I visited a builder of wafer-handling machines. They need a motor-driven lead screw actuator that pushes a carriage along one axis. The carriage runs on their own rails, which also stop it turning. Loaded, it weighs 5 kg, and the axis may stand upright. They'd take 300 a year.

**Duty**
- Stroke 240 mm.
- 100 N at 70 mm/s, for most of two shifts.
- Position readable to 1 µm.
- It must survive a jam at full controller current.
- On a stop with the axis upright, the carriage may sink, but no faster than 10 mm/s. Their stop relay cuts the 24 V and has a free changeover contact.

**Supply**
- 24 V DC, 48 W, limited to 1.6 A rms and 4 A for one second.
- 5 V, 0.25 A for the sensor. The counter reads differential A, B and index.
- Headers: 4-way at 3.96 mm, 8-way at 2.54 mm.

**Fit**
- Mounting pad 12 mm deep along the travel, 19 mm below the thrust line, reaching 18 mm to one side of it and 32 mm to the other. The floor around it is 12 mm lower.
- Two 10-32 bolts, 14 mm either side of the thrust line, centred on the pad's depth. Two 3 mm pins, one under the thrust line and one 28 mm toward the long side, both 2.65 mm behind the bolts.
- A wall 299 mm in front of the bolts has a 14 mm bearing bore on the thrust line.
- The carriage has a forked lug, 4 mm thick, with two tapped 6-32 holes 20 mm apart across the thrust line, tilted 30° up toward the pad's long side.
- Nothing more than 30 mm behind the bolts. At most 110 mm wide and 60 mm high, without leads.
- At most 0.8 kg.

**Surroundings:** clean air at 25 °C, under the machine's covers.

**Cost:** 350 euros to make.

**Maker:** a small drive builder with turning, milling, grinding, sheet cutting and assembly. Outside suppliers cover castings, mouldings, gears, plating, motors and wiring.

The designer's answer:

**What the carriage asks of the drive**

The 5 kg carriage weighs 49 N, so the 100 N target leaves about half for acceleration and rail friction. I size for 110 N. The other load case is a jam at 4 A, which depends on the motor and gearing and is worked out below.

**Where the motor goes**

A suitable 24 V servo motor with its encoder is 97.5 mm long. In line behind the pad it would break the 30 mm limit three times over. So the motor lies beside the screw, on the carriage's side of one plate, and a toothed belt joins the two shafts behind the plate. The rearmost point is then the screw's end, 25 mm behind the bolts.

**Lead and reduction**

I choose a 3/8-10 Acme thread with two starts, which gives a lead of 5.08 mm. With greased friction of 0.15 to 0.10 it is 54 to 64% efficient. At the worse figure, 110 N needs 110 × 0.00508 / (2π × 0.54) = 0.165 N m at the screw.

The motor is a bought 40 mm brushed type, rated at 0.067 N m and 3,900 rpm. With a belt efficiency of 95%:

- 2:1 would ask 0.087 N m of it, which is too much.
- 4:1 asks 0.043 N m.

At 4:1 the screw turns at 975 rpm and the nut moves at 82 mm/s.

A single-start thread with a 2:1 belt would give the same travel per motor turn. Its efficiency drops to about 38%, though, and the thread would rub twice as fast. Two starts win.

The motor gives about 0.18 N m at 4 A. Through the same chain it stalls at 450 to 540 N, so 540 N either way is the jam load.

**The screw between plate and wall**

The screw is 303 stainless, turned from ground 3/8 in bar with the thread cut. Its 6.7 mm root buckles at π² × 193,000 × 98.9 / 290² = 2.2 kN, four times the jam load.

All thrust is taken at the plate. The tip carries a 5 × 14 × 5 mm ball bearing that floats in the wall's bore, so heat can lengthen the screw freely.

**One bearing that needs no adjustment**

Two single-row bearings would need shimming or preload setting on each of 300 units. One double-row angular contact bearing, 8 × 22 × 11 mm, takes thrust both ways. Its static rating is about 2.6 kN.

- **Inner ring:** a 5/16-24 lock nut clamps it through a support ring against a collar on the screw's shoulder. The ring is one piece, so the clamping loads no ball.
- **Outer ring:** it sits on a shoulder in the plate under three 6-32 truss heads. It may be 0.12 mm under its nominal width, so the seat is 10.85 ± 0.02 mm deep and the ring always stands 0.01 to 0.17 mm proud. At 0.4 N m each screw pulls about 570 N. About half of that reaches the ring, so three give some 0.9 kN against 540 N.

**A nut that survives two shifts**

The 12 mm nut has about four full turns of thread, at 30.5 mm² each: 122 mm² of flank. At 110 N and 82 mm/s that is 0.9 MPa and 0.39 MPa m/s. Filled acetal would be at its limit there. Oil-filled sintered bronze bears 1.75 MPa m/s, so I take bronze with clean-room grease.

It is milled from bearing plate and threaded on the lathe. Its two 4 mm holes leave the lug's 6-32 screws some room, so the nut centres itself on the thread before they are tightened.

**A stepped plate**

The bearing wants a thick plate, but the motor's shaft is only 18.5 mm long. The plate is therefore 12.7 mm thick at the screw and 7.7 mm under the motor. Without the 5 mm step, the shaft would end halfway along the small pulley's teeth.

The plate is milled from 6061 flat bar and anodised. A casting would need a pattern, and its seats would still have to be milled. The plate weighs about 57 g; in steel it would weigh 165 g and use up the mass margin.

Slots let the motor slide 3 mm to set the belt. Three motor screws sit in recesses 4 mm deep, where their heads end flush with the plate. The plate stops where the fourth would be.

**Belt and pulleys**

The belt is 2 mm pitch, 6 mm wide, with 92 teeth. It runs on 18 and 72 teeth at 43.55 mm centres, with 6.7 teeth in mesh on the small pulley. It pulls about 8 N at 110 N of thrust and 31 N in a jam.

Cost decides how the pulleys are made: both are turned from stock toothed aluminium bar, so no teeth are cut. Their flanges are laser-cut 0.8 mm rings, staked on. The small pulley has two and the large one has a single flange toward the plate, so the belt slides on from the open side. The large pulley is recessed over the lock nut, which keeps the belt close to the plate.

**Stopping without a brake**

A brake would add cost and length. The relay's free contact can short the motor's leads instead. With 0.046 N m/A and 2.5 ohms, and ignoring all friction, 49 N puts 0.0099 N m on the motor. It then turns at 0.0099 × 2.5 / 0.046² = 11.7 rad/s, and the carriage sinks at 2.4 mm/s. Brush drop adds something to that.

**Encoder and leads**

The motor is bought with its encoder and leads fitted. Its 500 cycles give 2,000 counts per motor turn, or 1.27 mm / 2,000 = 0.64 µm each. The housing may reach an estimated 60 °C, so I order the 100 °C encoder.

A twisted pair feeds the motor. Eight thinner wires carry 5 V, ground and the three signal pairs. Each group ends in an insulation-displacement plug for the given headers.

**Assembly and service**

1. Seat the drive bearing and tighten its three screws.
2. Pass the screw through with its collar. Hold it by the two flats at its end and tighten the lock nut to 3 N m.
3. Grease the thread, run on the nut and press on the tip bearing.
4. Mount the motor loosely, fit the pulleys and belt, slide the motor outward and tighten it.
5. In the machine, run the nut to about 30 mm short of the plate's end of the stroke, where a hex key still reaches the lug's screws, and tighten them last.

All three motor screws can be reached with the belt on, so a belt change needs only a hex key.

**Check against the brief**

- Stroke 240 mm: met, 270 mm. At the far end the lug passes 0.4 mm from the tip bearing.
- 100 N at 70 mm/s: met by calculation, 110 N at 82 mm/s. Nut and brush wear over two shifts are to be tested.
- 1 µm readout: met, 0.64 µm a count. Thread play is not included.
- Jam: to be tested. The nut sees 4.4 MPa against 14, and screw and bearing have a factor of four or more. That is at stall; the blow from the spinning rotor, when the carriage is stopped at speed, has yet to be worked out. The thrust tips the plate over the pad's edge, so the two pad bolts share 540 × 19 / 6 = 1.7 kN. The large pulley's set screws must hold 0.68 N m, about 230 N at the shaft's surface.
- Sinking under 10 mm/s: to be tested, 2.4 mm/s before brush drop.
- Supply: met on 24 V. 110 N takes about 1.1 A of 1.6 A, or 26 W of 48 W. The encoder's data sheet must still show 0.25 A or less at 5 V.
- Pad, pins, wall and lug: met. The nut turns freely on the screw until it is bolted, so it takes up the lug's 30°. The wall's bore holds 4.35 mm of the tip bearing's 5 mm. The encoder hangs 8 mm below the pad's level, within the 12 mm.
- Envelope: met, with 25 mm of 30 behind the bolts, 97 mm of 110 in width at full belt travel and 54 mm of 60 in height.
- Mass: not yet shown. About 0.75 kg by estimate is close to the 0.8 kg limit, so the first unit must be weighed with its leads.
- Clean air: to be tested. Belt and thread are open and rely on the machine's covers.
- 350 euros: not costed. Parts and labour at 300 a year must be priced before release. Stock toothed bar, the single bearing and the missing brake serve it.

**Weak spots**

- A load that must stay up without power needs a brake in the machine.
- There is no end buffer. In an overrun the nut meets the collar flat, but the lug's 3.5 mm screw heads reach the bearing's outer ring at the same moment. The machine's limit switch has to act first. This stays open: the collar must grow from 3.5 to 4.5 mm to take the load alone. At the far end the lug would push on the tip bearing, so the buyer must confirm a limit switch at each end.

design.py (build123d, millimetres) builds the pieces and their assembly, and ends with product, the parts list, where each made piece names the folder of its shop programs. Its other words: bodies: what moves as one, the first standing still; joins: how the copies of a body hold; joints: a tree, each at 0 in the pose drawn; couples: gears, screws, belts and cables; cables: drawn only; order: each copy with the way it comes from, and how far; show: about six seconds of the product at work; stands: false if it is held, hung or bolted down; mounted: what a wall, door or bench holds; set: formed after fitting; part_of: the larger machine; yearly: how many are made in a year; spec: the ratings, loads, sizes and flows of such a product; drives: what moves each axis; tools: tool points with their payload; tolerances: datums, sizes and fits that matter, by piece.

FILE: design.py
"""Belt-driven lead screw actuator: bought 24 V DC servo motor with encoder, 4:1 toothed belt, 3/8 in Acme screw, block nut."""
import math

from build123d import *


# Pieces on the screw's and the motor's axis lie along their own z, which points from the screw's tip to the belt.
# x points from the screw to the motor and y up. Angles run from x toward y.

# ---- Layout and fits
AXIS_HEIGHT = 29
EDGE = 0.3  # edge break and lead-in
LEAD_IN = 0.5
SLIP_PLAY = 0.02
M2, M3 = 2, 3
NO6_D, NO10_D, PITCH_32, CLEAR_NO6 = 3.5, 4.83, 25.4 / 32, 3.7  # 6-32 UNC and 10-32 UNF

# ---- Belt stage: 2GT round-tooth profile. z = 0 is the plate's face toward the nut
BELT_PITCH, BELT_TEETH, BELT_W, BELT_BACK, CORD_RISE = 2, 92, 6, 0.63, 0.254
TOOTH_H, TOOTH_TIP_R, TOOTH_FLANK_R, TOOTH_FLANK_OFFSET, TOOTH_ROOT_R = 0.75, 0.555, 1, 0.4, 0.15  # the belt's tooth
GROOVE_PLAY, GROOVE_MOUTH_R = 0.04, 0.2  # the groove of stock 2GT pulley bar follows that tooth
SMALL_TEETH, LARGE_TEETH = 18, 72  # tooth counts
CENTRES = 43.55
TEETH_FROM, TEETH_TO = 15, 22
FLANGE_T, FLANGE_PLAY = 0.8, 0.25
SMALL_FLANGE_D, SMALL_SEAT_D, SMALL_HUB_D, SMALL_HUB_END = 15, 9.2, 8.4, 8  # seat and hub
LARGE_FLANGE_D, LARGE_SEAT_D, LARGE_HUB_D, LARGE_HUB_END = 48, 22, 14, 28.5  # seat and hub
RECESS_D, RECESS_FLOOR = 20, 20  # room for the lock nut in the large pulley
STAKE_H, STAKE_LAP = 0.4, 0.5  # the lip that is staked over each flange
SMALL_SET_D, SMALL_SET_L, SMALL_SET_Z = M2, 2.5, 10.7  # set screws
LARGE_SET_D, LARGE_SET_L, LARGE_SET_Z = M3, 4, 25.5
SET_ANGLES = (90, 0)
FLAT_DEPTH = 0.5  # under both set screws on the motor shaft, under the first on the lead screw

# ---- Bearings: bore, outside, width, outside of the inner ring. Balls and cages are left out
DRIVE_BEARING = (8, 22, 11, 12)  # 30/8-2Z, two rows in angular contact on one inner ring, C0 about 2.6 kN
TIP_BEARING = (5, 14, 5, 7.4)  # 605
# Even at the least width that ISO 492 allows, the outer ring stands proud, so that the three screw heads clamp it on the plate's shoulder
BEARING_FROM, SEAT_DEPTH_TOL = -0.15, 0.02
BEARING_TO = BEARING_FROM + DRIVE_BEARING[2]
RETAINER_CIRCLE, RETAINER_ANGLES = 28, (60, 180, 300)
RETAINER_HEAD_D, RETAINER_HEAD_H, RETAINER_L = 8.2, 2.2, 9.5  # 6-32 truss head, ASME B18.6.3, tightened to 0.4 N m
COLLAR_D, COLLAR_L = 12, 3.5  # wider than the nut's countersink: in an overrun the two meet flat
COLLAR_BORE, COLLAR_WEB, COLLAR_SKIRT_BORE, COLLAR_CHAMFER = 8.05, 1, 9.8, 0.2  # its skirt covers the thread's run-out
SUPPORT_D, SUPPORT_T = 14, 1.2  # DIN 988 ring under the lock nut
LOCK_D, LOCK_PITCH = 7.94, 25.4 / 24  # 5/16-24 UNF
LOCK_NUT_AF, LOCK_NUT_HEX, LOCK_NUT_H = 12.7, 4.6, 6.35  # at 3 N m it clamps the inner ring on the collar and loads no ball

# ---- Plate
PLATE_NEAR, PLATE_FAR, PLATE_W, PLATE_T = -19, 56, 38, 12.7
PLATE_CORNER = (3, 5)  # cut off the two far corners
STEP_X, STEP_DEPTH = 21.5, 5
SHOULDER_BORE = 19  # behind the drive bearing
# The host face is the plate's lower edge, outside the nut's path. Its holes are (x, z)
HOST_TAPS, HOST_DOWELS = [(-14, PLATE_T / 2), (14, PLATE_T / 2)], [(0, 9), (28, 9)]
HOST_TAP_DEPTH, HOST_CORE_D, HOST_CORE_DEPTH = 10, 4.05, 12.5  # 10-32 UNF
DOWEL_D, DOWEL_DEPTH, DOWEL_CORE_D, DOWEL_CORE_DEPTH = 3, 5, 2.8, 5.6  # H7, for the host's ISO 2338 pins
CHANNEL_W, CHANNEL_DEPTH = 8.5, 4
MOUNT_ANGLES = (90, 180, 270)  # motor screws: two in the channel, one between the belt's runs
HEAD_SLOT_W = 8  # the middle screw's slot runs out of the far end, for the key of the small set screws
PILOT_SLOT_W, SLOT_TRAVEL = 13, 3  # belt adjustment
WASHER_D, WASHER_T, MOTOR_SCREW_L = 7, 0.5, 9.5

# ---- Lead screw and nut: Acme 3/8-10, two starts, right hand, ASME B1.5
SCREW_D, SCREW_ROOT_D, PITCH, STARTS, ACME_ANGLE = 9.525, 6.7, 2.54, 2, 29  # cut, not rolled
LEAD = PITCH * STARTS
ACME_ROOT_W = 0.95
THREAD_FROM, SHOULDER_Z = -286, BEARING_FROM - COLLAR_WEB
FIRST_GROOVE, GROOVE_TURNS = THREAD_FROM - PITCH / 2, 56
THREAD_TO = FIRST_GROOVE + GROOVE_TURNS * LEAD
NECK_D, NECK_END = 6.6, -292
TIP_END = NECK_END - TIP_BEARING[2]
JOURNAL_D, TIP_D = 7.997, 5.007  # ground to h5 and m5
CENTRE_D, CENTRE_DEPTH = 2, 1.73  # 60 degree centre holes
LOCK_THREAD_FROM, LOCK_THREAD_TO = 11.5, RECESS_FLOOR  # the pulley stops on the thread's end
PULLEY_BORE, SCREW_END, SCREW_FLAT_FROM = 6, 31.5, 23  # two flats take a 5 mm spanner against the lock nut
PULLEY_SEAT_D = PULLEY_BORE - SLIP_PLAY
NUT_W, NUT_H, NUT_L, NUT_CORNER_R = 24, 20, 12, 2
NUT_BORE, NUT_ROOT_D, NUT_SINK_D = 7.2, 9.8, 10.2
# The host's lug, 4 thick at most, lies on the nut's tip side. Its two 6-32 cap screws have room in their holes, and are
NUT_HOLES, NUT_HOLE_D = [polar(10, angle) for angle in (30, 210)], 4  # their heads pass the collar and the truss heads
NUT_ROLL = 14
NUT_Z = THREAD_FROM + 35.5 * PITCH + LEAD * NUT_ROLL / 360
STROKE_BACK, STROKE_ON = 92, 178  # from the end of the thread to 2 short of the collar

# ---- Motor: size 9236, bought complete with encoder and leads. z = 0 is its front face. Its inside is kept plain
MOTOR_D, MOTOR_L, FRONT_RIM, REAR_RIM, RIM_CHAMFER = 40, 78, 4, 16.5, 1
TUBE_FRONT, TUBE_REAR = -FRONT_RIM, REAR_RIM - MOTOR_L
PILOT_D, PILOT_H, FACE_CIRCLE, FACE_TAP_DEPTH = 12.7, 2, 25.4, 7  # 9000-series face, four 6-32 UNC
SPIGOT_D, SPIGOT_L, FIELD_BORE = 35.5, 3, 24.4  # each bell's spigot centres it in the tube; the bore of the magnets
MOTOR_BEARING_W, BELL_BORE = 5, 5
ARMATURE_D, ARMATURE_FROM, ARMATURE_L = 23.6, -58, 48
MOTOR_BORE, SHAFT_D, SHAFT_FRONT, SHAFT_REAR, SHAFT_FLAT_FROM = 4, 3.99, 18.5, -92.5, 3.5
ENCODER_D, ENCODER_L, ENCODER_R = 54, 19.5, 2.5
MOTOR_EXIT, MOTOR_EXIT_D = (335, -69), 5  # where the leads leave, as (angle, z)
ENCODER_EXIT, ENCODER_EXIT_D = (0, -87.6), 7
EXIT_DEPTH, GROMMET_LIP, GROMMET_WALL = 4, 1, 1  # the grommets grip the leads, which end on terminals so deep inside

# ---- Plugs: single-row insulation displacement, MTA-156 for power and MTA-100 for signals
POWER_DEPTH, POWER_T, SIGNAL_DEPTH, SIGNAL_T = 17.5, 9, 13.2, 7
PLUG_COVER_T, PLUG_COVER_LEG, PLUG_WIRE_X = 0.8, 8, 2.5
POWER_WAYS, SIGNAL_WAYS = (4, 3.96), (8, 2.54)  # number of ways
POWER_WIRE_D, SIGNAL_WIRE_D = 1.5, 1.2  # red housings take 22 AWG; the signal wires are thin-walled


# ---- Sketches that several pieces share
def outline(points, plane=Plane.XY):
    with BuildSketch(plane) as sketch:
        with BuildLine():
            Polyline(*points, close=True)
        make_face()
    return sketch.sketch


def half_section(points):
    """The section (radius, z) of a round piece."""
    return outline(points, Plane.XZ)


def ring_section(bore, d, z0, z1):
    return half_section([(bore / 2, z0), (d / 2, z0), (d / 2, z1), (bore / 2, z1)])


def circles(d, places, z):
    with BuildSketch(Plane.XY.offset(z)) as sketch:
        with Locations(*places):
            Circle(d / 2)
    return sketch.sketch


def radial(angle, z, r=0):
    """A plane at radius r that faces away from the axis."""
    return Plane((*polar(r, angle), z), x_dir=(0, 0, 1), z_dir=(*polar(1, angle), 0))


def radial_circle(d, angle, z, r=0):
    with BuildSketch(radial(angle, z, r)) as sketch:
        Circle(d / 2)
    return sketch.sketch


def flat_section(d, z, angle):
    """What is milled off a shaft for a set screw."""
    x = d / 2 - FLAT_DEPTH
    return outline([(x, -d), (d, -d), (d, d), (x, d)], Plane((0, 0, z), x_dir=(*polar(1, angle), 0)))


# ---- Plate
MOUNT_HOLES = [(CENTRES + x, y) for x, y in (polar(FACE_CIRCLE / 2, a) for a in MOUNT_ANGLES)]
RETAINER_HOLES = [polar(RETAINER_CIRCLE / 2, a) for a in RETAINER_ANGLES]


def on_host_face(holes):
    return [Plane((x, -PLATE_W / 2, z), z_dir=(0, -1, 0)) for x, z in holes]


def plate_outline():
    half, (along, across) = PLATE_W / 2, PLATE_CORNER
    side = [(PLATE_NEAR, -half), (PLATE_FAR - along, -half), (PLATE_FAR, across - half)]
    return side + [(x, -y) for x, y in reversed(side)]


def make_plate():
    with BuildPart() as plate:
        extrude(outline(plate_outline()), PLATE_T)
        with Locations((STEP_X, 0, 0)):
            Box(PLATE_FAR, 2 * PLATE_W, STEP_DEPTH, align=(Align.MIN, Align.CENTER, Align.MIN), mode=Mode.SUBTRACT)
        with BuildSketch(Plane.XY.offset(PLATE_T)):
            with Locations((CENTRES, 0)):
                Rectangle(CHANNEL_W, 2 * PLATE_W)
                SlotCenterToCenter(FACE_CIRCLE + SLOT_TRAVEL, HEAD_SLOT_W)
            with Locations(*MOUNT_HOLES[::2]):
                SlotCenterToCenter(SLOT_TRAVEL, HEAD_SLOT_W)
        extrude(amount=-CHANNEL_DEPTH, mode=Mode.SUBTRACT)
        with BuildSketch():
            with Locations((CENTRES, 0)):
                SlotCenterToCenter(SLOT_TRAVEL, PILOT_SLOT_W)
            with Locations(*MOUNT_HOLES):
                SlotCenterToCenter(SLOT_TRAVEL, CLEAR_NO6)
        extrude(amount=PLATE_T, mode=Mode.SUBTRACT)
        seat, shoulder = DRIVE_BEARING[1] / 2, SHOULDER_BORE / 2
        revolve(half_section([(0, 0), (seat + EDGE, 0), (seat, EDGE), (seat, BEARING_TO), (shoulder, BEARING_TO), (shoulder, PLATE_T),
                              (0, PLATE_T)]), Axis.Z, mode=Mode.SUBTRACT)
        extrude(circles(NO6_D, RETAINER_HOLES, 0), PLATE_T, mode=Mode.SUBTRACT)
        with Locations(*on_host_face(HOST_TAPS)):
            Hole(HOST_CORE_D / 2, HOST_CORE_DEPTH)
            CounterSinkHole(NO10_D / 2, NO10_D / 2 + EDGE, HOST_TAP_DEPTH, counter_sink_angle=90)
        with Locations(*on_host_face(HOST_DOWELS)):
            Hole(DOWEL_CORE_D / 2, DOWEL_CORE_DEPTH)
            CounterSinkHole(DOWEL_D / 2, DOWEL_D / 2 + EDGE, DOWEL_DEPTH, counter_sink_angle=90)
    return plate.part


# ---- Lead screw, nut and collar
def acme_grooves(root_d, mouth_d, z0, turns):
    """So many turns of each start's groove, upward from z0, where one of them lies on +x."""
    root, mouth = root_d / 2, mouth_d / 2
    narrow = ACME_ROOT_W / 2
    wide = narrow + abs(mouth - root) * math.tan(math.radians(ACME_ANGLE / 2))
    with BuildPart(mode=Mode.PRIVATE) as turn:
        with BuildLine() as path:
            Helix(LEAD, LEAD, root)
        sweep(half_section([(root, -narrow), (mouth, -wide), (mouth, wide), (root, narrow)]), path.line, is_frenet=True)
    return [Pos(0, 0, z0 + k * LEAD) * Rot(0, 0, 360 * start / STARTS) * turn.part.solid() for k in range(turns) for start in range(STARTS)]


def screw_tip_profile(stock=0):
    tip, neck, crest = TIP_D / 2 + stock, NECK_D / 2, SCREW_D / 2
    return [(tip - EDGE - stock, TIP_END), (tip, TIP_END + EDGE + stock), (tip, NECK_END), (neck, NECK_END), (neck, THREAD_FROM),
            (crest - LEAD_IN, THREAD_FROM), (crest, THREAD_FROM + LEAD_IN)]


def screw_drive_profile(stock=0):
    seat, lock, journal = PULLEY_SEAT_D / 2, LOCK_D / 2, JOURNAL_D / 2 + stock
    return [(SCREW_D / 2, SHOULDER_Z), (journal, SHOULDER_Z), (journal, BEARING_TO), (lock, BEARING_TO + EDGE),
            (lock, LOCK_THREAD_TO - LEAD_IN), (lock - LEAD_IN, LOCK_THREAD_TO), (seat, LOCK_THREAD_TO),
            (seat, SCREW_END - EDGE), (seat - EDGE, SCREW_END)]


def make_lead_screw():
    with BuildPart() as screw:
        revolve(half_section([(0, TIP_END + CENTRE_DEPTH), (CENTRE_D / 2, TIP_END), *screw_tip_profile(),
                              *screw_drive_profile(), (CENTRE_D / 2, SCREW_END), (0, SCREW_END - CENTRE_DEPTH)]), Axis.Z)
        for angle in (SET_ANGLES[0], SET_ANGLES[0] + 180):
            extrude(flat_section(PULLEY_SEAT_D, SCREW_FLAT_FROM, angle), SCREW_END, mode=Mode.SUBTRACT)
        add(acme_grooves(SCREW_ROOT_D, SCREW_D + 0.4, FIRST_GROOVE, GROOVE_TURNS), clean=False, mode=Mode.SUBTRACT)
    return screw.part


def make_block_nut():
    with BuildPart() as nut:
        with BuildSketch():
            RectangleRounded(NUT_W, NUT_H, NUT_CORNER_R)
            with Locations(*NUT_HOLES):
                Circle(NUT_HOLE_D / 2, mode=Mode.SUBTRACT)
        extrude(amount=NUT_L)
        chamfer([edge for face in nut.faces().filter_by(Plane.XY) for edge in face.outer_wire().edges()], LEAD_IN)
        with Locations(Plane.XY.offset(NUT_L), -Plane.XY):
            CounterSinkHole(NUT_BORE / 2, NUT_SINK_D / 2, counter_sink_angle=90)
        add(acme_grooves(NUT_ROOT_D, NUT_BORE - 0.4, -PITCH / 2, math.ceil(NUT_L / LEAD)), clean=False, mode=Mode.SUBTRACT)
    return nut.part


def collar_skirt():
    skirt, bore = COLLAR_SKIRT_BORE / 2, COLLAR_BORE / 2
    return [(skirt + COLLAR_CHAMFER, COLLAR_L), (skirt, COLLAR_L - COLLAR_CHAMFER), (skirt, COLLAR_WEB),
            (bore + COLLAR_CHAMFER, COLLAR_WEB), (bore, COLLAR_WEB - COLLAR_CHAMFER)]


def make_collar():
    with BuildPart() as collar:
        revolve(half_section([(COLLAR_BORE / 2, 0), (COLLAR_D / 2, 0), (COLLAR_D / 2, COLLAR_L), *collar_skirt()]), Axis.Z)
    return collar.part


# ---- Belt stage
def pulley_r(teeth):
    return teeth * BELT_PITCH / math.tau - CORD_RISE


def belt_tooth(play=0):
    """A 2GT tooth, grown by play. It stands on the land at the origin, points to -x, and its foot reaches into the belt's back."""
    flank = TOOTH_FLANK_R + play
    half, foot = flank - TOOTH_FLANK_OFFSET, BELT_BACK / 2
    across, deep = polar(flank, math.degrees(math.atan2(TOOTH_H - TOOTH_TIP_R, TOOTH_FLANK_OFFSET)))
    blend = across - TOOTH_FLANK_OFFSET
    with BuildSketch(mode=Mode.PRIVATE) as tooth:
        with BuildLine():
            Polyline((0, -half), (foot, -half), (foot, half), (0, half))
            RadiusArc((0, half), (-deep, blend), -flank)
            ThreePointArc((-deep, blend), (-TOOTH_H - play, 0), (-deep, -blend))
            RadiusArc((-deep, -blend), (0, -half), -flank)
        make_face()
    return tooth.sketch


def pulley_section(teeth):
    with BuildSketch(Plane.XY.offset(TEETH_FROM)) as section:
        Circle(pulley_r(teeth))
        with PolarLocations(pulley_r(teeth), teeth):
            add(belt_tooth(GROOVE_PLAY), mode=Mode.SUBTRACT)
        fillet(section.vertices().sort_by_distance((0, 0, 0))[-2 * teeth:], GROOVE_MOUTH_R)
    return section.sketch


def flange_seat(seat_d, lip_d, z, way, staked):
    """From the teeth's end at z outward: the flange's seat and its lip, staked over or still upright."""
    seat, lip, face = seat_d / 2, lip_d / 2, z + way * FLANGE_T
    bead = seat + STAKE_LAP
    if staked:
        return [(seat, z), (seat, face), (bead, face), (bead, face + way * STAKE_H), (lip, face + way * STAKE_H)]
    top = face + way * round(STAKE_H * (bead**2 - lip**2) / (seat**2 - lip**2), 2)
    return [(seat, z), (seat, top), (lip, top)]


def screw_pulley_hub():
    hub = LARGE_HUB_D / 2
    return [(hub - LEAD_IN, LARGE_HUB_END), (hub, LARGE_HUB_END - LEAD_IN), (hub, TEETH_TO)]


def make_screw_pulley(staked=True):
    bore, recess = PULLEY_BORE / 2, RECESS_D / 2
    seat = flange_seat(LARGE_SEAT_D, RECESS_D, TEETH_FROM, -1, staked)
    with BuildPart() as pulley:
        extrude(pulley_section(LARGE_TEETH), TEETH_TO - TEETH_FROM)
        revolve(half_section([(0, LARGE_HUB_END), *screw_pulley_hub(), (0, TEETH_TO)]), Axis.Z)
        revolve(half_section([*seat, (recess, TEETH_FROM)]), Axis.Z)
        revolve(half_section([(0, TEETH_FROM), (recess, TEETH_FROM), (recess, RECESS_FLOOR), (bore + EDGE, RECESS_FLOOR),
                              (bore, RECESS_FLOOR + EDGE), (bore, LARGE_HUB_END), (0, LARGE_HUB_END)]), Axis.Z, mode=Mode.SUBTRACT)
        for angle in SET_ANGLES:
            extrude(radial_circle(LARGE_SET_D, angle, LARGE_SET_Z), LARGE_HUB_D, mode=Mode.SUBTRACT)
    return pulley.part


def make_motor_pulley(staked=True):
    bore, hub, floor = MOTOR_BORE / 2, SMALL_HUB_D / 2, TEETH_TO + FLANGE_T
    with BuildPart() as pulley:
        extrude(pulley_section(SMALL_TEETH), TEETH_TO - TEETH_FROM)
        extrude(circles(MOTOR_BORE, [(0, 0)], 0), TEETH_TO, mode=Mode.SUBTRACT)
        revolve(half_section([(bore, SMALL_HUB_END + EDGE), (bore + EDGE, SMALL_HUB_END), (hub - EDGE, SMALL_HUB_END), (hub, SMALL_HUB_END + EDGE),
                              *reversed(flange_seat(SMALL_SEAT_D, SMALL_HUB_D, TEETH_FROM, -1, staked)),
                              *flange_seat(SMALL_SEAT_D, SMALL_HUB_D, TEETH_TO, 1, staked), (hub, floor), (bore, floor)]), Axis.Z)
        for angle in SET_ANGLES:
            extrude(radial_circle(SMALL_SET_D, angle, SMALL_SET_Z), SMALL_HUB_D, mode=Mode.SUBTRACT)
    return pulley.part


def make_large_flange():
    with BuildPart() as flange:
        revolve(ring_section(LARGE_SEAT_D + FLANGE_PLAY, LARGE_FLANGE_D, 0, FLANGE_T), Axis.Z)
    return flange.part


def make_small_flange():
    with BuildPart() as flange:
        revolve(ring_section(SMALL_SEAT_D + FLANGE_PLAY, SMALL_FLANGE_D, 0, FLANGE_T), Axis.Z)
    return flange.part


def belt_line(rise):
    """The loop that lies so far outside both pulleys, clockwise from the far side of the large one."""
    large, small = pulley_r(LARGE_TEETH) + rise, pulley_r(SMALL_TEETH) + rise
    leave = math.degrees(math.acos((large - small) / CENTRES))
    (x0, y0), (x1, y1) = polar(large, leave), polar(small, leave)
    with BuildLine(mode=Mode.PRIVATE) as loop:
        RadiusArc((-large, 0), (x0, y0), large)
        Line((x0, y0), (CENTRES + x1, y1))
        ThreePointArc((CENTRES + x1, y1), (CENTRES + small, 0), (CENTRES + x1, -y1))
        Line((CENTRES + x1, -y1), (x0, -y0))
        RadiusArc((x0, -y0), (-large, 0), large)
    return loop.wire()


def make_belt():
    cord, teeth = belt_line(CORD_RISE), []
    first = cord.param_at_point((-pulley_r(LARGE_TEETH) - CORD_RISE, 0, 0))
    for k in range(BELT_TEETH):
        at, way = cord @ ((first + k / BELT_TEETH) % 1), cord % ((first + k / BELT_TEETH) % 1)
        out = (at - way * at.dot(way)).normalized()
        teeth.append(Location(at - out * CORD_RISE, math.degrees(math.atan2(out.Y, out.X))))
    with BuildSketch() as tooth:
        add(belt_tooth())
        Rectangle(BELT_BACK / 2, 0.9 * BELT_PITCH, align=(Align.MIN, Align.CENTER))
        fillet(tooth.vertices().group_by(Axis.X)[-2].sort_by(Axis.Y)[1:3], TOOTH_ROOT_R)
    back = Face(belt_line(BELT_BACK), [belt_line(0)])
    with BuildPart() as belt:
        with BuildSketch():
            add(back)
            with Locations(*teeth):
                add(tooth.sketch)
        extrude(amount=BELT_W)
    return belt.part


# ---- Motor, as bought
FACE_HOLES = [polar(FACE_CIRCLE / 2, a) for a in range(0, 360, 90)]


def bell_rim(face, seam, way):
    """From an end bell's outer face, which looks along way, round to its seam with the tube."""
    rim = MOTOR_D / 2
    return [(rim - RIM_CHAMFER, face), (rim, face - way * RIM_CHAMFER), (rim, seam + way * EDGE), (rim - EDGE, seam)]


def bell_inside(face, seam, way):
    """On from that seam: the spigot, and the bore back out to the bearing, which lies flush with the face."""
    spigot, clear, bore = SPIGOT_D / 2, BELL_BORE / 2, MOTOR_BORE / 2
    end, land = seam - way * SPIGOT_L, face - way * MOTOR_BEARING_W
    return [(spigot, seam), (spigot, end), (clear, end), (clear, land), (bore, land), (bore, face)]


def make_front_bell():
    pilot = PILOT_D / 2
    with BuildPart() as bell:
        revolve(half_section([(pilot - EDGE, PILOT_H), (pilot, PILOT_H - EDGE), (pilot, 0), *bell_rim(0, TUBE_FRONT, 1),
                              *bell_inside(PILOT_H, TUBE_FRONT, 1)]), Axis.Z)
        extrude(circles(NO6_D, FACE_HOLES, 0), -FACE_TAP_DEPTH, mode=Mode.SUBTRACT)
    return bell.part


def make_motor_tube():
    """The tube with its magnets."""
    with BuildPart() as tube:
        revolve(ring_section(FIELD_BORE, MOTOR_D, TUBE_REAR, TUBE_FRONT), Axis.Z)
        chamfer(tube.edges().filter_by(GeomType.CIRCLE).group_by(SortBy.RADIUS)[-1], EDGE)
        for seam in (TUBE_FRONT, TUBE_REAR):
            extrude(circles(SPIGOT_D, [(0, 0)], seam), SPIGOT_L, both=True, mode=Mode.SUBTRACT)
    return tube.part


def make_rear_bell():
    """The bell with its brush gear."""
    with BuildPart() as bell:
        revolve(half_section([*bell_rim(-MOTOR_L, TUBE_REAR, -1), *bell_inside(-MOTOR_L, TUBE_REAR, -1)]), Axis.Z)
        extrude(radial_circle(MOTOR_EXIT_D, *MOTOR_EXIT, MOTOR_D / 2), -EXIT_DEPTH, mode=Mode.SUBTRACT)
    return bell.part


def make_motor_shaft():
    """The shaft with its armature."""
    with BuildPart() as shaft:
        extrude(circles(SHAFT_D, [(0, 0)], SHAFT_REAR), SHAFT_FRONT - SHAFT_REAR)
        chamfer(shaft.edges().filter_by(GeomType.CIRCLE), EDGE)
        extrude(circles(ARMATURE_D, [(0, 0)], ARMATURE_FROM), ARMATURE_L)
        for angle in SET_ANGLES:
            extrude(flat_section(SHAFT_D, SHAFT_FLAT_FROM, angle), SHAFT_FRONT, mode=Mode.SUBTRACT)
    return shaft.part


def make_encoder_cover():
    """The cover with the encoder in it."""
    with BuildPart() as cover:
        extrude(circles(ENCODER_D, [(0, 0)], -MOTOR_L), -ENCODER_L)
        fillet(cover.edges().sort_by(Axis.Z)[0], ENCODER_R)
        extrude(circles(PILOT_D, [(0, 0)], SHAFT_REAR - 1), ENCODER_L, mode=Mode.SUBTRACT)
        extrude(radial_circle(ENCODER_EXIT_D, *ENCODER_EXIT, ENCODER_D / 2), -EXIT_DEPTH, mode=Mode.SUBTRACT)
    return cover.part


def grommet(place, hole_d, wall_d):
    """A grommet, as it sits in a round wall."""
    z = place[1]
    with BuildPart() as rubber:
        extrude(radial_circle(hole_d + 2 * GROMMET_LIP, *place), wall_d)
        extrude(circles(wall_d, [(0, 0)], z), hole_d, both=True, mode=Mode.SUBTRACT)
        extrude(radial_circle(hole_d, *place), wall_d)
        revolve(ring_section(wall_d - EXIT_DEPTH, wall_d + 2 * GROMMET_LIP, z - hole_d, z + hole_d), Axis.Z, mode=Mode.INTERSECT)
        extrude(radial_circle(hole_d - 2 * GROMMET_WALL, *place), wall_d, mode=Mode.SUBTRACT)
    return rubber.part


def make_motor_grommet():
    return grommet(MOTOR_EXIT, MOTOR_EXIT_D, MOTOR_D)


def make_encoder_grommet():
    return grommet(ENCODER_EXIT, ENCODER_EXIT_D, ENCODER_D)


# ---- Plugs: x from the wire end to the mouth, z along the row, wires from +y
def way_places(ways, pitch):
    return [(k - (ways - 1) / 2) * pitch for k in range(ways)]


def plug(ways, pitch, depth, thickness, wire_d):
    with BuildPart() as housing:
        with BuildSketch():
            Rectangle(depth, thickness, align=(Align.MIN, Align.CENTER))
            with Locations((depth, -thickness / 2)):
                Polygon((0, 0), (-4, 0), (-3, -1), align=None)  # locking ramp
        extrude(amount=ways * pitch / 2, both=True)
        with Locations(*[(depth, 0, z) for z in way_places(ways, pitch)]):
            Box(depth, 0.4 * pitch, 0.4 * pitch, mode=Mode.SUBTRACT)
        with Locations(*[(0, thickness / 2, z) for z in way_places(ways, pitch)]):
            Box(2 * (PLUG_WIRE_X + wire_d), 1.5 * thickness, wire_d + 0.2, mode=Mode.SUBTRACT)
    return housing.part


def plug_cover(ways, pitch, thickness):
    half, wall = thickness / 2, PLUG_COVER_T
    with BuildPart() as cover:
        extrude(outline([(0, half), (-wall, half), (-wall, -half - wall), (PLUG_COVER_LEG, -half - wall), (PLUG_COVER_LEG, -half), (0, -half)]),
                ways * pitch / 2, both=True)
    return cover.part


def make_power_plug():
    return plug(*POWER_WAYS, POWER_DEPTH, POWER_T, POWER_WIRE_D)


def make_power_plug_cover():
    return plug_cover(*POWER_WAYS, POWER_T)


def make_signal_plug():
    return plug(*SIGNAL_WAYS, SIGNAL_DEPTH, SIGNAL_T, SIGNAL_WIRE_D)


def make_signal_plug_cover():
    return plug_cover(*SIGNAL_WAYS, SIGNAL_T)


# ---- Standard parts
def make_inner_ring(bore, d, width, land):
    with BuildPart() as ring:
        revolve(ring_section(bore, land, 0, width), Axis.Z)
    return ring.part


def make_outer_ring(bore, d, width, land):
    with BuildPart() as ring:
        revolve(ring_section(0.85 * d, d, 0, width), Axis.Z)
        chamfer(ring.edges().filter_by(GeomType.CIRCLE).group_by(SortBy.RADIUS)[-1], EDGE)
        revolve(ring_section(land + 0.2, 0.85 * d, 0.2, width - 0.2), Axis.Z)  # shields
    return ring.part


def hex_socket(key, z):
    with BuildSketch(Plane.XY.offset(z)) as socket:
        RegularPolygon(key / 2, 6, major_radius=False)
    return socket.sketch


def shank(d, length):
    return [(0, -length), (0.38 * d, -length), (d / 2, 0.12 * d - length), (d / 2, 0)]


def make_cap_screw(d, length, head_d, key):
    head = head_d / 2
    with BuildPart() as screw:
        revolve(half_section([*shank(d, length), (head, 0), (head, 0.9 * d), (head - 0.1 * d, d), (0, d)]), Axis.Z)
        extrude(hex_socket(key, d), -0.55 * d, mode=Mode.SUBTRACT)
    return screw.part


def make_retaining_screw():
    head, crown = RETAINER_HEAD_D / 2, (NO6_D / 4, RETAINER_HEAD_H)
    with BuildPart() as screw:
        with BuildSketch(Plane.XZ):
            with BuildLine():
                Polyline(crown, (0, RETAINER_HEAD_H), *shank(NO6_D, RETAINER_L), (head, 0), (head, EDGE))
                RadiusArc(crown, (head, EDGE), 0.7 * RETAINER_HEAD_D)
            make_face()
        revolve(axis=Axis.Z)
        with BuildSketch(Plane.XY.offset(RETAINER_HEAD_H)):
            for angle in (0, 90):
                Rectangle(NO6_D, 0.22 * NO6_D, rotation=angle)
        extrude(amount=-0.6 * RETAINER_HEAD_H, mode=Mode.SUBTRACT)
    return screw.part


def make_set_screw(d, length, key):
    with BuildPart() as screw:
        revolve(half_section([*shank(d, length), (0, 0)]), Axis.Z)
        extrude(hex_socket(key, 0), -0.4 * length, mode=Mode.SUBTRACT)
    return screw.part


def make_washer():
    with BuildPart() as washer:
        revolve(ring_section(CLEAR_NO6, WASHER_D, 0, WASHER_T), Axis.Z)
    return washer.part


def make_support_ring():
    with BuildPart() as ring:
        revolve(ring_section(COLLAR_BORE, SUPPORT_D, 0, SUPPORT_T), Axis.Z)
    return ring.part


def make_lock_nut():
    bore, flat = LOCK_D / 2, LOCK_NUT_AF / 2 - 0.1
    with BuildPart() as nut:
        extrude(hex_socket(LOCK_NUT_AF, 0), LOCK_NUT_H)
        revolve(half_section([(bore, 0), (flat, 0), (flat + 1.2, 0.7), (flat + 1.2, LOCK_NUT_HEX - 0.7), (flat, LOCK_NUT_HEX),
                              (flat - 0.8, LOCK_NUT_H), (bore, LOCK_NUT_H)]), Axis.Z, mode=Mode.INTERSECT)
    return nut.part


# ---- Places
SCREW = Location(Plane((0, 0, AXIS_HEIGHT), x_dir=(0, 1, 0), z_dir=(1, 0, 0)))
PINION = SCREW * Pos(CENTRES, 0, 0)
MOTOR = PINION * Pos(0, 0, STEP_DEPTH)
FLIP = Rot(180, 0, 0)
POWER_PLUG = Pos(-108.5, 15.6, 8.6) * Rot(-14, -16, -4)
SIGNAL_PLUG = Pos(-52, 45, 70.5) * Rot(-141, -13, 84)

# ---- Leads, wound round the motor. Each strand passes (z, angle, radius) about the motor's axis
RED_STRAND = [(-88, 9, 34), (-88, 22, 37), (-89, 32, 35), (-90, 45, 30), (-90, 81, 31), (-88, 116, 29), (-85, 138, 30), (-75, 160, 30),
              (-67, 194, 23), (-66, 235, 23), (-62, 272, 25), (-55, 308, 29), (-51, 350, 34), (-53, 20, 33), (-56, 60, 26), (-62, 100, 22),
              (-59, 141, 24), (-58, 180, 24), (-56, 219, 29), (-46, 257, 25), (-38, 307, 26), (-34, 344, 35), (-41, 19, 40), (-53, 44, 36),
              (-65, 73, 28), (-75, 106, 33), (-85, 128, 34), (-96, 159, 32), (-102, 199, 21), (-103, 266, 23), (-103, 304, 32),
              (-101, 337, 41), (-98, 8, 42), (-96, 30, 37), (-92, 57, 33), (-86, 76, 33), (-74, 85, 34)]
BLUE_STRAND = [(-86, 3, 35), (-82, 15, 37), (-80, 30, 33), (-80, 45, 30), (-82, 85, 31), (-83, 121, 29), (-76, 145, 29), (-74, 195, 24),
               (-62, 235, 29), (-51, 277, 24), (-42, 320, 25), (-38, 2, 27), (-41, 45, 23), (-44, 89, 22), (-45, 136, 23), (-45, 182, 23),
               (-46, 217, 33), (-42, 253, 28), (-42, 295, 29), (-43, 336, 35), (-50, 12, 41), (-61, 42, 31), (-70, 76, 30), (-79, 101, 35),
               (-89, 119, 32), (-98, 146, 29), (-100, 200, 18), (-101, 265, 20), (-105, 308, 30), (-104, 337, 44), (-100, 9, 45),
               (-98, 28, 40), (-93, 54, 36), (-87, 72, 36), (-75, 86, 38)]
YELLOW_STRAND = [(-88, 0, 38), (-85, 15, 42), (-83, 29, 38), (-82, 49, 33), (-76, 79, 32), (-75, 115, 28), (-74, 150, 24), (-71, 186, 25),
                 (-65, 214, 27), (-54, 260, 22), (-41, 306, 23), (-35, 355, 26), (-38, 45, 23), (-43, 85, 25), (-48, 125, 24),
                 (-47, 176, 23), (-49, 215, 30), (-47, 253, 22), (-46, 294, 27), (-46, 336, 33), (-53, 12, 39), (-63, 40, 31),
                 (-73, 75, 26), (-81, 109, 32), (-89, 130, 33), (-101, 166, 28), (-106, 219, 20), (-106, 269, 22), (-105, 313, 28),
                 (-98, 340, 40), (-94, 10, 45), (-93, 32, 40), (-89, 54, 37), (-85, 74, 41), (-74, 92, 44)]
POWER_STRAND = [(-69, 343, 27), (-69, 357, 30), (-65, 9, 30), (-58, 22, 29), (-53, 61, 25), (-59, 98, 22), (-54, 146, 24), (-54, 182, 23),
                (-58, 220, 34), (-69, 238, 31), (-90, 238, 31), (-101, 260, 27), (-96, 306, 33), (-95, 329, 45), (-96, 352, 54),
                (-101, 5, 53), (-108, 22, 41), (-111, 41, 23), (-113, 74, 9), (-115, 180, 6)]
# Signal strands, one differential pair in each: the twist in degrees, and the wires (net, colour, angle in the strand)
STRANDS = [(RED_STRAND, 1485, [("+5V", "#a82028", 300), ("B-", "#7c2a68", 180), ("B+", "#54301e", 60)]),
           (BLUE_STRAND, 1530, [("GND", "#161616", 210), ("I+", "#27634a", 330), ("I-", "#2c5488", 90)]),
           (YELLOW_STRAND, 1425, [("A+", "#d2b23c", 345), ("A-", "#c8601e", 165)])]
SIGNALS = [net for *_, wires in STRANDS for net, *_ in wires]  # pin order
POWER_TWIST = 15 * 360


def station(place, point, way):
    """A cable's point and direction, given in a piece's frame."""
    at = (place * Pos(point)).position
    along = ((place * Pos(Vector(point) + Vector(way))).position - at).normalized()
    return ["frame", [round(v, 2) for v in at], [round(v, 3) for v in along]]


def twisted(strand, start, turn, count, wire_d, step):
    """Stations of one of so many wires that are twisted along a strand, from the angle at which it starts."""
    line = Edge.make_spline([Vector(*polar(r, angle), z) for z, angle, r in strand])
    steps, spread = round(line.length / step), wire_d / 2 / math.sin(math.pi / count)
    side, stations = Vector(0, 0, 1), []
    for i in range(steps + 1):
        way = line % (i / steps)
        side = (side - way * side.dot(way)).normalized()
        u, v = polar(spread, start + turn * i / steps)
        out = side * u + way.cross(side) * v
        stations.append(station(MOTOR, line @ (i / steps) + out, way + way.cross(out) * (math.radians(turn) / line.length)))
    return stations


def into_plug(place, thickness, z):
    return [station(place, (PLUG_WIRE_X, y, z), (0, -1, 0)) for y in (thickness / 2, -thickness / 4)]


def out_of_grommet(place, wall_d, along, across):
    mouth = MOTOR * Location(radial(*place, wall_d / 2))
    return [station(mouth, (along, across, out), (0, 0, 1)) for out in (-EXIT_DEPTH, GROMMET_LIP)]


def power_leads():
    leads = []
    for k, colour in enumerate(("#8e1c26", "#161616")):
        through = [*out_of_grommet(MOTOR_EXIT, MOTOR_D, 0, (k - 0.5) * POWER_WIRE_D),
                   *twisted(POWER_STRAND, 180 * k - 30, POWER_TWIST, 2, POWER_WIRE_D, 5.5),
                   *into_plug(POWER_PLUG, POWER_T, -way_places(*POWER_WAYS)[k])]
        leads.append({"d": POWER_WIRE_D, "finish": f"{colour} plastic", "through": through})
    return leads


def signal_leads():
    leads = []
    for strand, twist, wires in STRANDS:
        for net, colour, start in wires:
            n = SIGNALS.index(net)
            through = [*out_of_grommet(ENCODER_EXIT, ENCODER_D, (0.5 - n % 2) * SIGNAL_WIRE_D, (n // 2 - 1.5) * SIGNAL_WIRE_D),
                       *twisted(strand, start, twist, len(wires), SIGNAL_WIRE_D, 12),
                       *into_plug(SIGNAL_PLUG, SIGNAL_T, -way_places(*SIGNAL_WAYS)[n])]
            leads.append({"d": SIGNAL_WIRE_D, "finish": f"{colour} plastic", "through": through})
    return leads


if __name__ == "__main__":
    small_flange, retaining_screw = make_small_flange(), make_retaining_screw()
    small_set, large_set = make_set_screw(SMALL_SET_D, SMALL_SET_L, 0.9), make_set_screw(LARGE_SET_D, LARGE_SET_L, 1.5)
    motor_screw, washer = make_cap_screw(NO6_D, MOTOR_SCREW_L, 5.7, 2.8), make_washer()
    set_seats = list(zip(SET_ANGLES, (FLAT_DEPTH, 0)))
    assembly = Compound(children=[
        SCREW * make_plate(),  # Plate-1
        SCREW * Pos(0, 0, BEARING_FROM) * make_outer_ring(*DRIVE_BEARING),  # Drive bearing outer ring-1
        SCREW * Pos(0, 0, BEARING_FROM) * make_inner_ring(*DRIVE_BEARING),  # Drive bearing inner ring-1
        *[SCREW * Pos(*at, BEARING_FROM) * FLIP * retaining_screw for at in RETAINER_HOLES],  # Retaining screw
        SCREW * make_lead_screw(),  # Lead screw-1
        SCREW * Pos(0, 0, BEARING_FROM) * FLIP * make_collar(),  # Collar-1
        SCREW * Pos(0, 0, BEARING_TO) * make_support_ring(),  # Support ring-1
        SCREW * Pos(0, 0, BEARING_TO + SUPPORT_T) * make_lock_nut(),  # Lock nut-1
        SCREW * Pos(0, 0, NUT_Z) * Rot(0, 0, NUT_ROLL) * make_block_nut(),  # Block nut-1
        SCREW * Pos(0, 0, TIP_END) * make_inner_ring(*TIP_BEARING),  # Tip bearing inner ring-1
        SCREW * Pos(0, 0, TIP_END) * make_outer_ring(*TIP_BEARING),  # Tip bearing outer ring-1
        SCREW * make_screw_pulley(),  # Screw pulley-1
        SCREW * Pos(0, 0, TEETH_FROM - FLANGE_T) * make_large_flange(),  # Large flange-1
        *[SCREW * Location(radial(a, LARGE_SET_Z, PULLEY_SEAT_D / 2 - cut + LARGE_SET_L)) * large_set for a, cut in set_seats],  # Large set screw
        PINION * make_motor_pulley(),  # Motor pulley-1
        *[PINION * Pos(0, 0, z) * small_flange for z in (TEETH_FROM - FLANGE_T, TEETH_TO)],  # Small flange
        *[PINION * Location(radial(a, SMALL_SET_Z, SHAFT_D / 2 - FLAT_DEPTH + SMALL_SET_L)) * small_set for a in SET_ANGLES],  # Small set screw
        SCREW * Pos(0, 0, (TEETH_FROM + TEETH_TO - BELT_W) / 2) * make_belt(),  # Belt-1
        *[SCREW * Pos(*at, PLATE_T - CHANNEL_DEPTH) * washer for at in MOUNT_HOLES],  # Washer
        *[SCREW * Pos(*at, PLATE_T - CHANNEL_DEPTH + WASHER_T) * motor_screw for at in MOUNT_HOLES],  # Motor screw
        MOTOR * make_front_bell(),  # Front bell-1
        MOTOR * make_motor_tube(),  # Motor tube-1
        MOTOR * make_rear_bell(),  # Rear bell-1
        MOTOR * make_motor_shaft(),  # Motor shaft-1
        MOTOR * make_motor_grommet(),  # Motor grommet-1
        MOTOR * make_encoder_cover(),  # Encoder cover-1
        MOTOR * make_encoder_grommet(),  # Encoder grommet-1
        POWER_PLUG * make_power_plug(),  # Power plug-1
        POWER_PLUG * make_power_plug_cover(),  # Power plug cover-1
        SIGNAL_PLUG * make_signal_plug(),  # Signal plug-1
        SIGNAL_PLUG * make_signal_plug_cover(),  # Signal plug cover-1
    ])


def copies(name, count):
    return [f"{name}-{k + 1}" for k in range(count)]


def put(names, way=None, travel=20, **more):
    step = {"put": [names] if isinstance(names, str) else names, **more}
    return {**step, "from": list(way), "travel": travel} if way else step


def bearing(name):
    return [f"{name} bearing {ring} ring-1" for ring in ("outer", "inner")]


BELT_SIDE, TIP_SIDE, FAR, ABOVE = (1, 0, 0), (-1, 0, 0), (0, 1, 0), (0, 0, 1)
SCREW_AT, MOTOR_AT = [0, 0, AXIS_HEIGHT], [0, CENTRES, AXIS_HEIGHT]
SERVO = "DC servo motor 9236E430-R3, 24 V 27 W, with leads and 500-cycle line-driver encoder for 100 C"
SERVO_PARTS = ["Front bell-1", "Motor tube-1", "Rear bell-1", "Motor shaft-1", "Motor grommet-1", "Encoder cover-1", "Encoder grommet-1"]
TWO_ROW = "double-row angular contact ball bearing 30/8-2Z 8 x 22 x 11"
POWER_CONNECTOR, SIGNAL_CONNECTOR = "plug MTA-156, 4 ways, 7 A, with cover", "plug MTA-100, 8 ways, with cover"

product = {
    "name": "Lead screw motor actuator",
    "yearly": 300,
    "part_of": "wafer handler",  # its covers guard the belt and the screw
    "stands": False,
    "mounted": ["Plate-1"],  # the host also seats the tip bearing, free to slide
    "pieces": {
        "Plate": {"folder": "plate", "material": "aluminium 6061-T6", "finish": "anodised aluminium"},
        "Lead screw": {"folder": "lead_screw", "material": "stainless steel 303", "finish": "stainless steel"},
        "Block nut": {"folder": "block_nut", "material": "sintered bronze", "finish": "#403833 bronze"},  # oil-filled bearing plate, SAE 841
        "Collar": {"folder": "collar", "material": "stainless steel 303", "finish": "stainless steel"},
        "Screw pulley": {"folder": "screw_pulley", "material": "aluminium 6061-T6", "finish": "anodised aluminium", "set": True},
        "Motor pulley": {"folder": "motor_pulley", "material": "aluminium 6061-T6", "finish": "anodised aluminium", "set": True},
        "Large flange": {"folder": "large_flange", "material": "aluminium 5052-H32", "finish": "aluminium"},
        "Small flange": {"folder": "small_flange", "material": "aluminium 5052-H32", "finish": "aluminium"},
        # One unit: the motor of 390 g on ball bearings, and its encoder
        "Motor tube": {"bought": SERVO, "material": "steel", "finish": "#a3967c zinc steel", "grams": 210},
        "Front bell": {"bought": SERVO, "material": "zinc", "finish": "#98927e zinc", "grams": 25,
                       "threads": [{"male": False, "d": NO6_D, "pitch": PITCH_32, "from": [*at, 0], "to": [*at, -FACE_TAP_DEPTH]} for at in FACE_HOLES]},
        "Rear bell": {"bought": SERVO, "material": "zinc", "finish": "#7c765e zinc", "grams": 35},
        "Motor shaft": {"bought": SERVO, "material": "stainless steel", "finish": "stainless steel", "grams": 120},
        "Encoder cover": {"bought": SERVO, "material": "steel", "finish": "#b3a96e zinc steel", "grams": 50},
        "Motor grommet": {"bought": SERVO, "material": "rubber NBR", "finish": "black rubber", "grams": 0.1},
        "Encoder grommet": {"bought": SERVO, "material": "rubber NBR", "finish": "black rubber", "grams": 0.1},
        "Belt": {"bought": "timing belt 184-2GT-6", "material": "rubber CR", "finish": "#26282a rubber", "grams": 1.5},  # with glass cords
        "Drive bearing outer ring": {"bought": TWO_ROW, "material": "steel", "finish": "steel", "grams": 15},
        "Drive bearing inner ring": {"bought": TWO_ROW, "material": "steel", "finish": "steel", "grams": 5},
        "Tip bearing outer ring": {"bought": "ball bearing 605ZZ 5 x 14 x 5", "material": "steel", "finish": "steel", "grams": 2.7},
        "Tip bearing inner ring": {"bought": "ball bearing 605ZZ 5 x 14 x 5", "material": "steel", "finish": "steel", "grams": 0.8},
        "Support ring": {"bought": "support ring DIN 988 S 8 x 14 x 1.2", "material": "spring steel", "finish": "steel", "grams": 1},
        "Lock nut": {"bought": "thin nylon-insert lock nut 5/16-24 UNF", "material": "steel", "finish": "zinc steel", "grams": 3.5,
                     "threads": [{"male": False, "d": LOCK_D, "pitch": LOCK_PITCH, "from": [0, 0, 0], "to": [0, 0, LOCK_NUT_H]}]},
        "Retaining screw": {"bought": "truss head screw 6-32 UNC x 3/8", "material": "stainless steel", "finish": "stainless steel", "grams": 1.1,
                            "threads": [{"male": True, "d": NO6_D, "pitch": PITCH_32, "from": [0, 0, 0], "to": [0, 0, -RETAINER_L]}]},
        "Motor screw": {"bought": "socket cap screw 6-32 UNC x 3/8", "material": "stainless steel", "finish": "stainless steel", "grams": 1.1,
                        "threads": [{"male": True, "d": NO6_D, "pitch": PITCH_32, "from": [0, 0, 0], "to": [0, 0, -MOTOR_SCREW_L]}]},
        "Washer": {"bought": "flat washer DIN 433, 3.7 x 7 x 0.5", "material": "stainless steel", "finish": "stainless steel", "grams": 0.1},
        "Small set screw": {"bought": f"ISO4026 M{SMALL_SET_D}x{SMALL_SET_L}"},
        "Large set screw": {"bought": f"ISO4026 M{LARGE_SET_D}x{LARGE_SET_L}"},
        "Power plug": {"bought": POWER_CONNECTOR, "material": "PA6", "finish": "#9c1c1c plastic", "grams": 2.5},
        "Power plug cover": {"bought": POWER_CONNECTOR, "material": "PA6", "finish": "#e4e0d0 plastic", "grams": 0.3},
        "Signal plug": {"bought": SIGNAL_CONNECTOR, "material": "PA6", "finish": "#9c1c1c plastic", "grams": 3},
        "Signal plug cover": {"bought": SIGNAL_CONNECTOR, "material": "PA6", "finish": "#e4e0d0 plastic", "grams": 0.3},
    },
    # The depth of the bearing's seat is held from the face that the retaining screws go into
    "tolerances": {"Plate": {"datums": [[0, (DRIVE_BEARING[1] + PLATE_W) / 4, 0], [DRIVE_BEARING[1] / 2, 0, BEARING_TO / 2], [0, -PLATE_W / 2, PLATE_T / 2]],
                             "features": [{"at": [(DRIVE_BEARING[1] + SHOULDER_BORE) / 4, 0, BEARING_TO], "place": SEAT_DEPTH_TOL}]}},
    "bodies": {
        "frame": ["Plate-1"],
        "nut": ["Block nut-1"],
        # The tip bearing's outer ring stands still in the host; without one it rides with the screw
        "screw": ["Lead screw-1", "Collar-1", "Drive bearing inner ring-1", "Support ring-1", "Lock nut-1", *bearing("Tip"),
                  "Screw pulley-1", "Large flange-1", *copies("Large set screw", 2)],
        "rotor": ["Motor shaft-1", "Motor pulley-1", *copies("Small flange", 2), *copies("Small set screw", 2)],
    },
    # Every set screw and fixing screw goes in with removable thread locker, which is not listed as a join
    "joins": [
        ["Tip bearing inner ring-1", "Lead screw-1", "press"],
        ["Screw pulley-1", "Large flange-1", "stake"],
        *[["Motor pulley-1", name, "stake"] for name in copies("Small flange", 2)],
    ],
    "joints": [
        # The nut slides on the host's rails, which keep it from turning, not on the frame
        {"name": "travel", "type": "slide", "on": "frame", "moves": "nut", "at": [NUT_Z + NUT_L / 2, 0, AXIS_HEIGHT], "axis": [1, 0, 0],
         "range": [-STROKE_BACK, STROKE_ON]},
        {"name": "screw", "type": "hinge", "on": "frame", "moves": "screw", "at": SCREW_AT, "axis": [1, 0, 0]},
        {"name": "motor", "type": "hinge", "on": "frame", "moves": "rotor", "at": MOTOR_AT, "axis": [1, 0, 0]},
    ],
    "couples": [
        {"follows": "screw", "drive": "travel", "ratio": -360 / LEAD, "starts": STARTS, "between": ["Lead screw-1", "Block nut-1"]},
        {"follows": "motor", "drive": "screw", "ratio": LARGE_TEETH / SMALL_TEETH, "between": ["Motor pulley-1", "Screw pulley-1"], "belt": "Belt-1"},
    ],
    # The motor gives 0.067 N m at 1.6 A and 3,900 rpm, and 0.18 N m at the 4 A limit, through 4:1 (95%) and a lead of 5.08 mm.
    # The thread runs in clean-room grease: at a friction of 0.15 to 0.10 it is 54 to 64% efficient, so the drive stalls at 450 to 540 N.
    # The rated 110 N take 1.1 A. At full speed they put 0.9 MPa and 0.39 MPa m/s on the nut's flanks; the bronze bears 14 and 1.75.
    "drives": [{"joint": "travel", "by": ["Motor tube-1", "Motor shaft-1"], "rated": 110, "peak": 450, "speed": 82, "brake": False}],
    "tools": [{"on": "Block nut-1", "at": [NUT_Z + NUT_L / 2, 0, AXIS_HEIGHT], "payload_kg": 5}],
    # Supply rails, both from the host's controller and fused there:
    #   24 V, 2 A: host H-bridge, limited to 1.6 A rms and 4 A for a second - power plug - twisted red and black pair - motor.
    #   5 V, 0.25 A at most: signal plug - red and black wires - encoder.
    # Encoder: A, B and index from its own line driver - three pairs - signal plug - host counter.
    # There is no brake or fan. Home and limit switches and the stop button are the host's. At a lead angle of 11 degrees the screw
    "cables": power_leads() + signal_leads(),
    "order": [
        put("Plate-1"),
        put(bearing("Drive"), TIP_SIDE),
        put(copies("Retaining screw", len(RETAINER_HOLES)), TIP_SIDE),
        {"group": "spindle", "steps": [put("Lead screw-1"), put("Collar-1", BELT_SIDE, 40)]},
        put("@spindle", TIP_SIDE, 40),
        put("Support ring-1", BELT_SIDE, 30),
        put("Lock nut-1", BELT_SIDE, 30),
        put("Block nut-1", TIP_SIDE, 120, lead=LEAD, at=SCREW_AT),  # the thread is greased first
        put(bearing("Tip"), TIP_SIDE),
        put(SERVO_PARTS, TIP_SIDE, 30),
        put(copies("Washer", len(MOUNT_HOLES)), BELT_SIDE),
        put(copies("Motor screw", len(MOUNT_HOLES)), BELT_SIDE, 30),  # tightened only once the belt is on and snug
        {"group": "small pulley", "steps": [put("Motor pulley-1"), put("Small flange-1", TIP_SIDE), put("Small flange-2", BELT_SIDE),
                                            put("Small set screw-1", ABOVE)]},
        put("@small pulley", BELT_SIDE),
        put("Small set screw-2", FAR),  # a quarter turn then brings the first to the same slot
        {"group": "large pulley", "steps": [put("Large flange-1"), put("Screw pulley-1", BELT_SIDE)]},
        put("@large pulley", BELT_SIDE, 25),
        put("Large set screw-1", ABOVE, 25),
        put("Large set screw-2", FAR, 70),
        put("Belt-1", in_place="wound"),  # endless: with the motor slid inward it is hooked on the small pulley and slid onto the large
        put(["Power plug-1", "Power plug cover-1"], TIP_SIDE),
        put(["Signal plug-1", "Signal plug cover-1"], ABOVE),
    ],
    "show": [{"move": {"travel": to}, "seconds": seconds, "steady": True} for to, seconds in ((STROKE_ON, 2.2), (-STROKE_BACK, 3.3), (0, 1.1))],
    "spec": {"grams": 700, "volts": 24, "watts": 48, "size": [330, None, None], "mates": [["Plate-1", f"holes {math.dist(*HOST_TAPS):g}"]],
             "loads": [{"on": "Block nut-1", "newtons": 540, "way": [-1, 0, 0], "at": [NUT_Z + NUT_L, 0, AXIS_HEIGHT]},
                       {"on": "Block nut-1", "newtons": 540, "way": [1, 0, 0], "at": [NUT_Z, 0, AXIS_HEIGHT]}]},
}
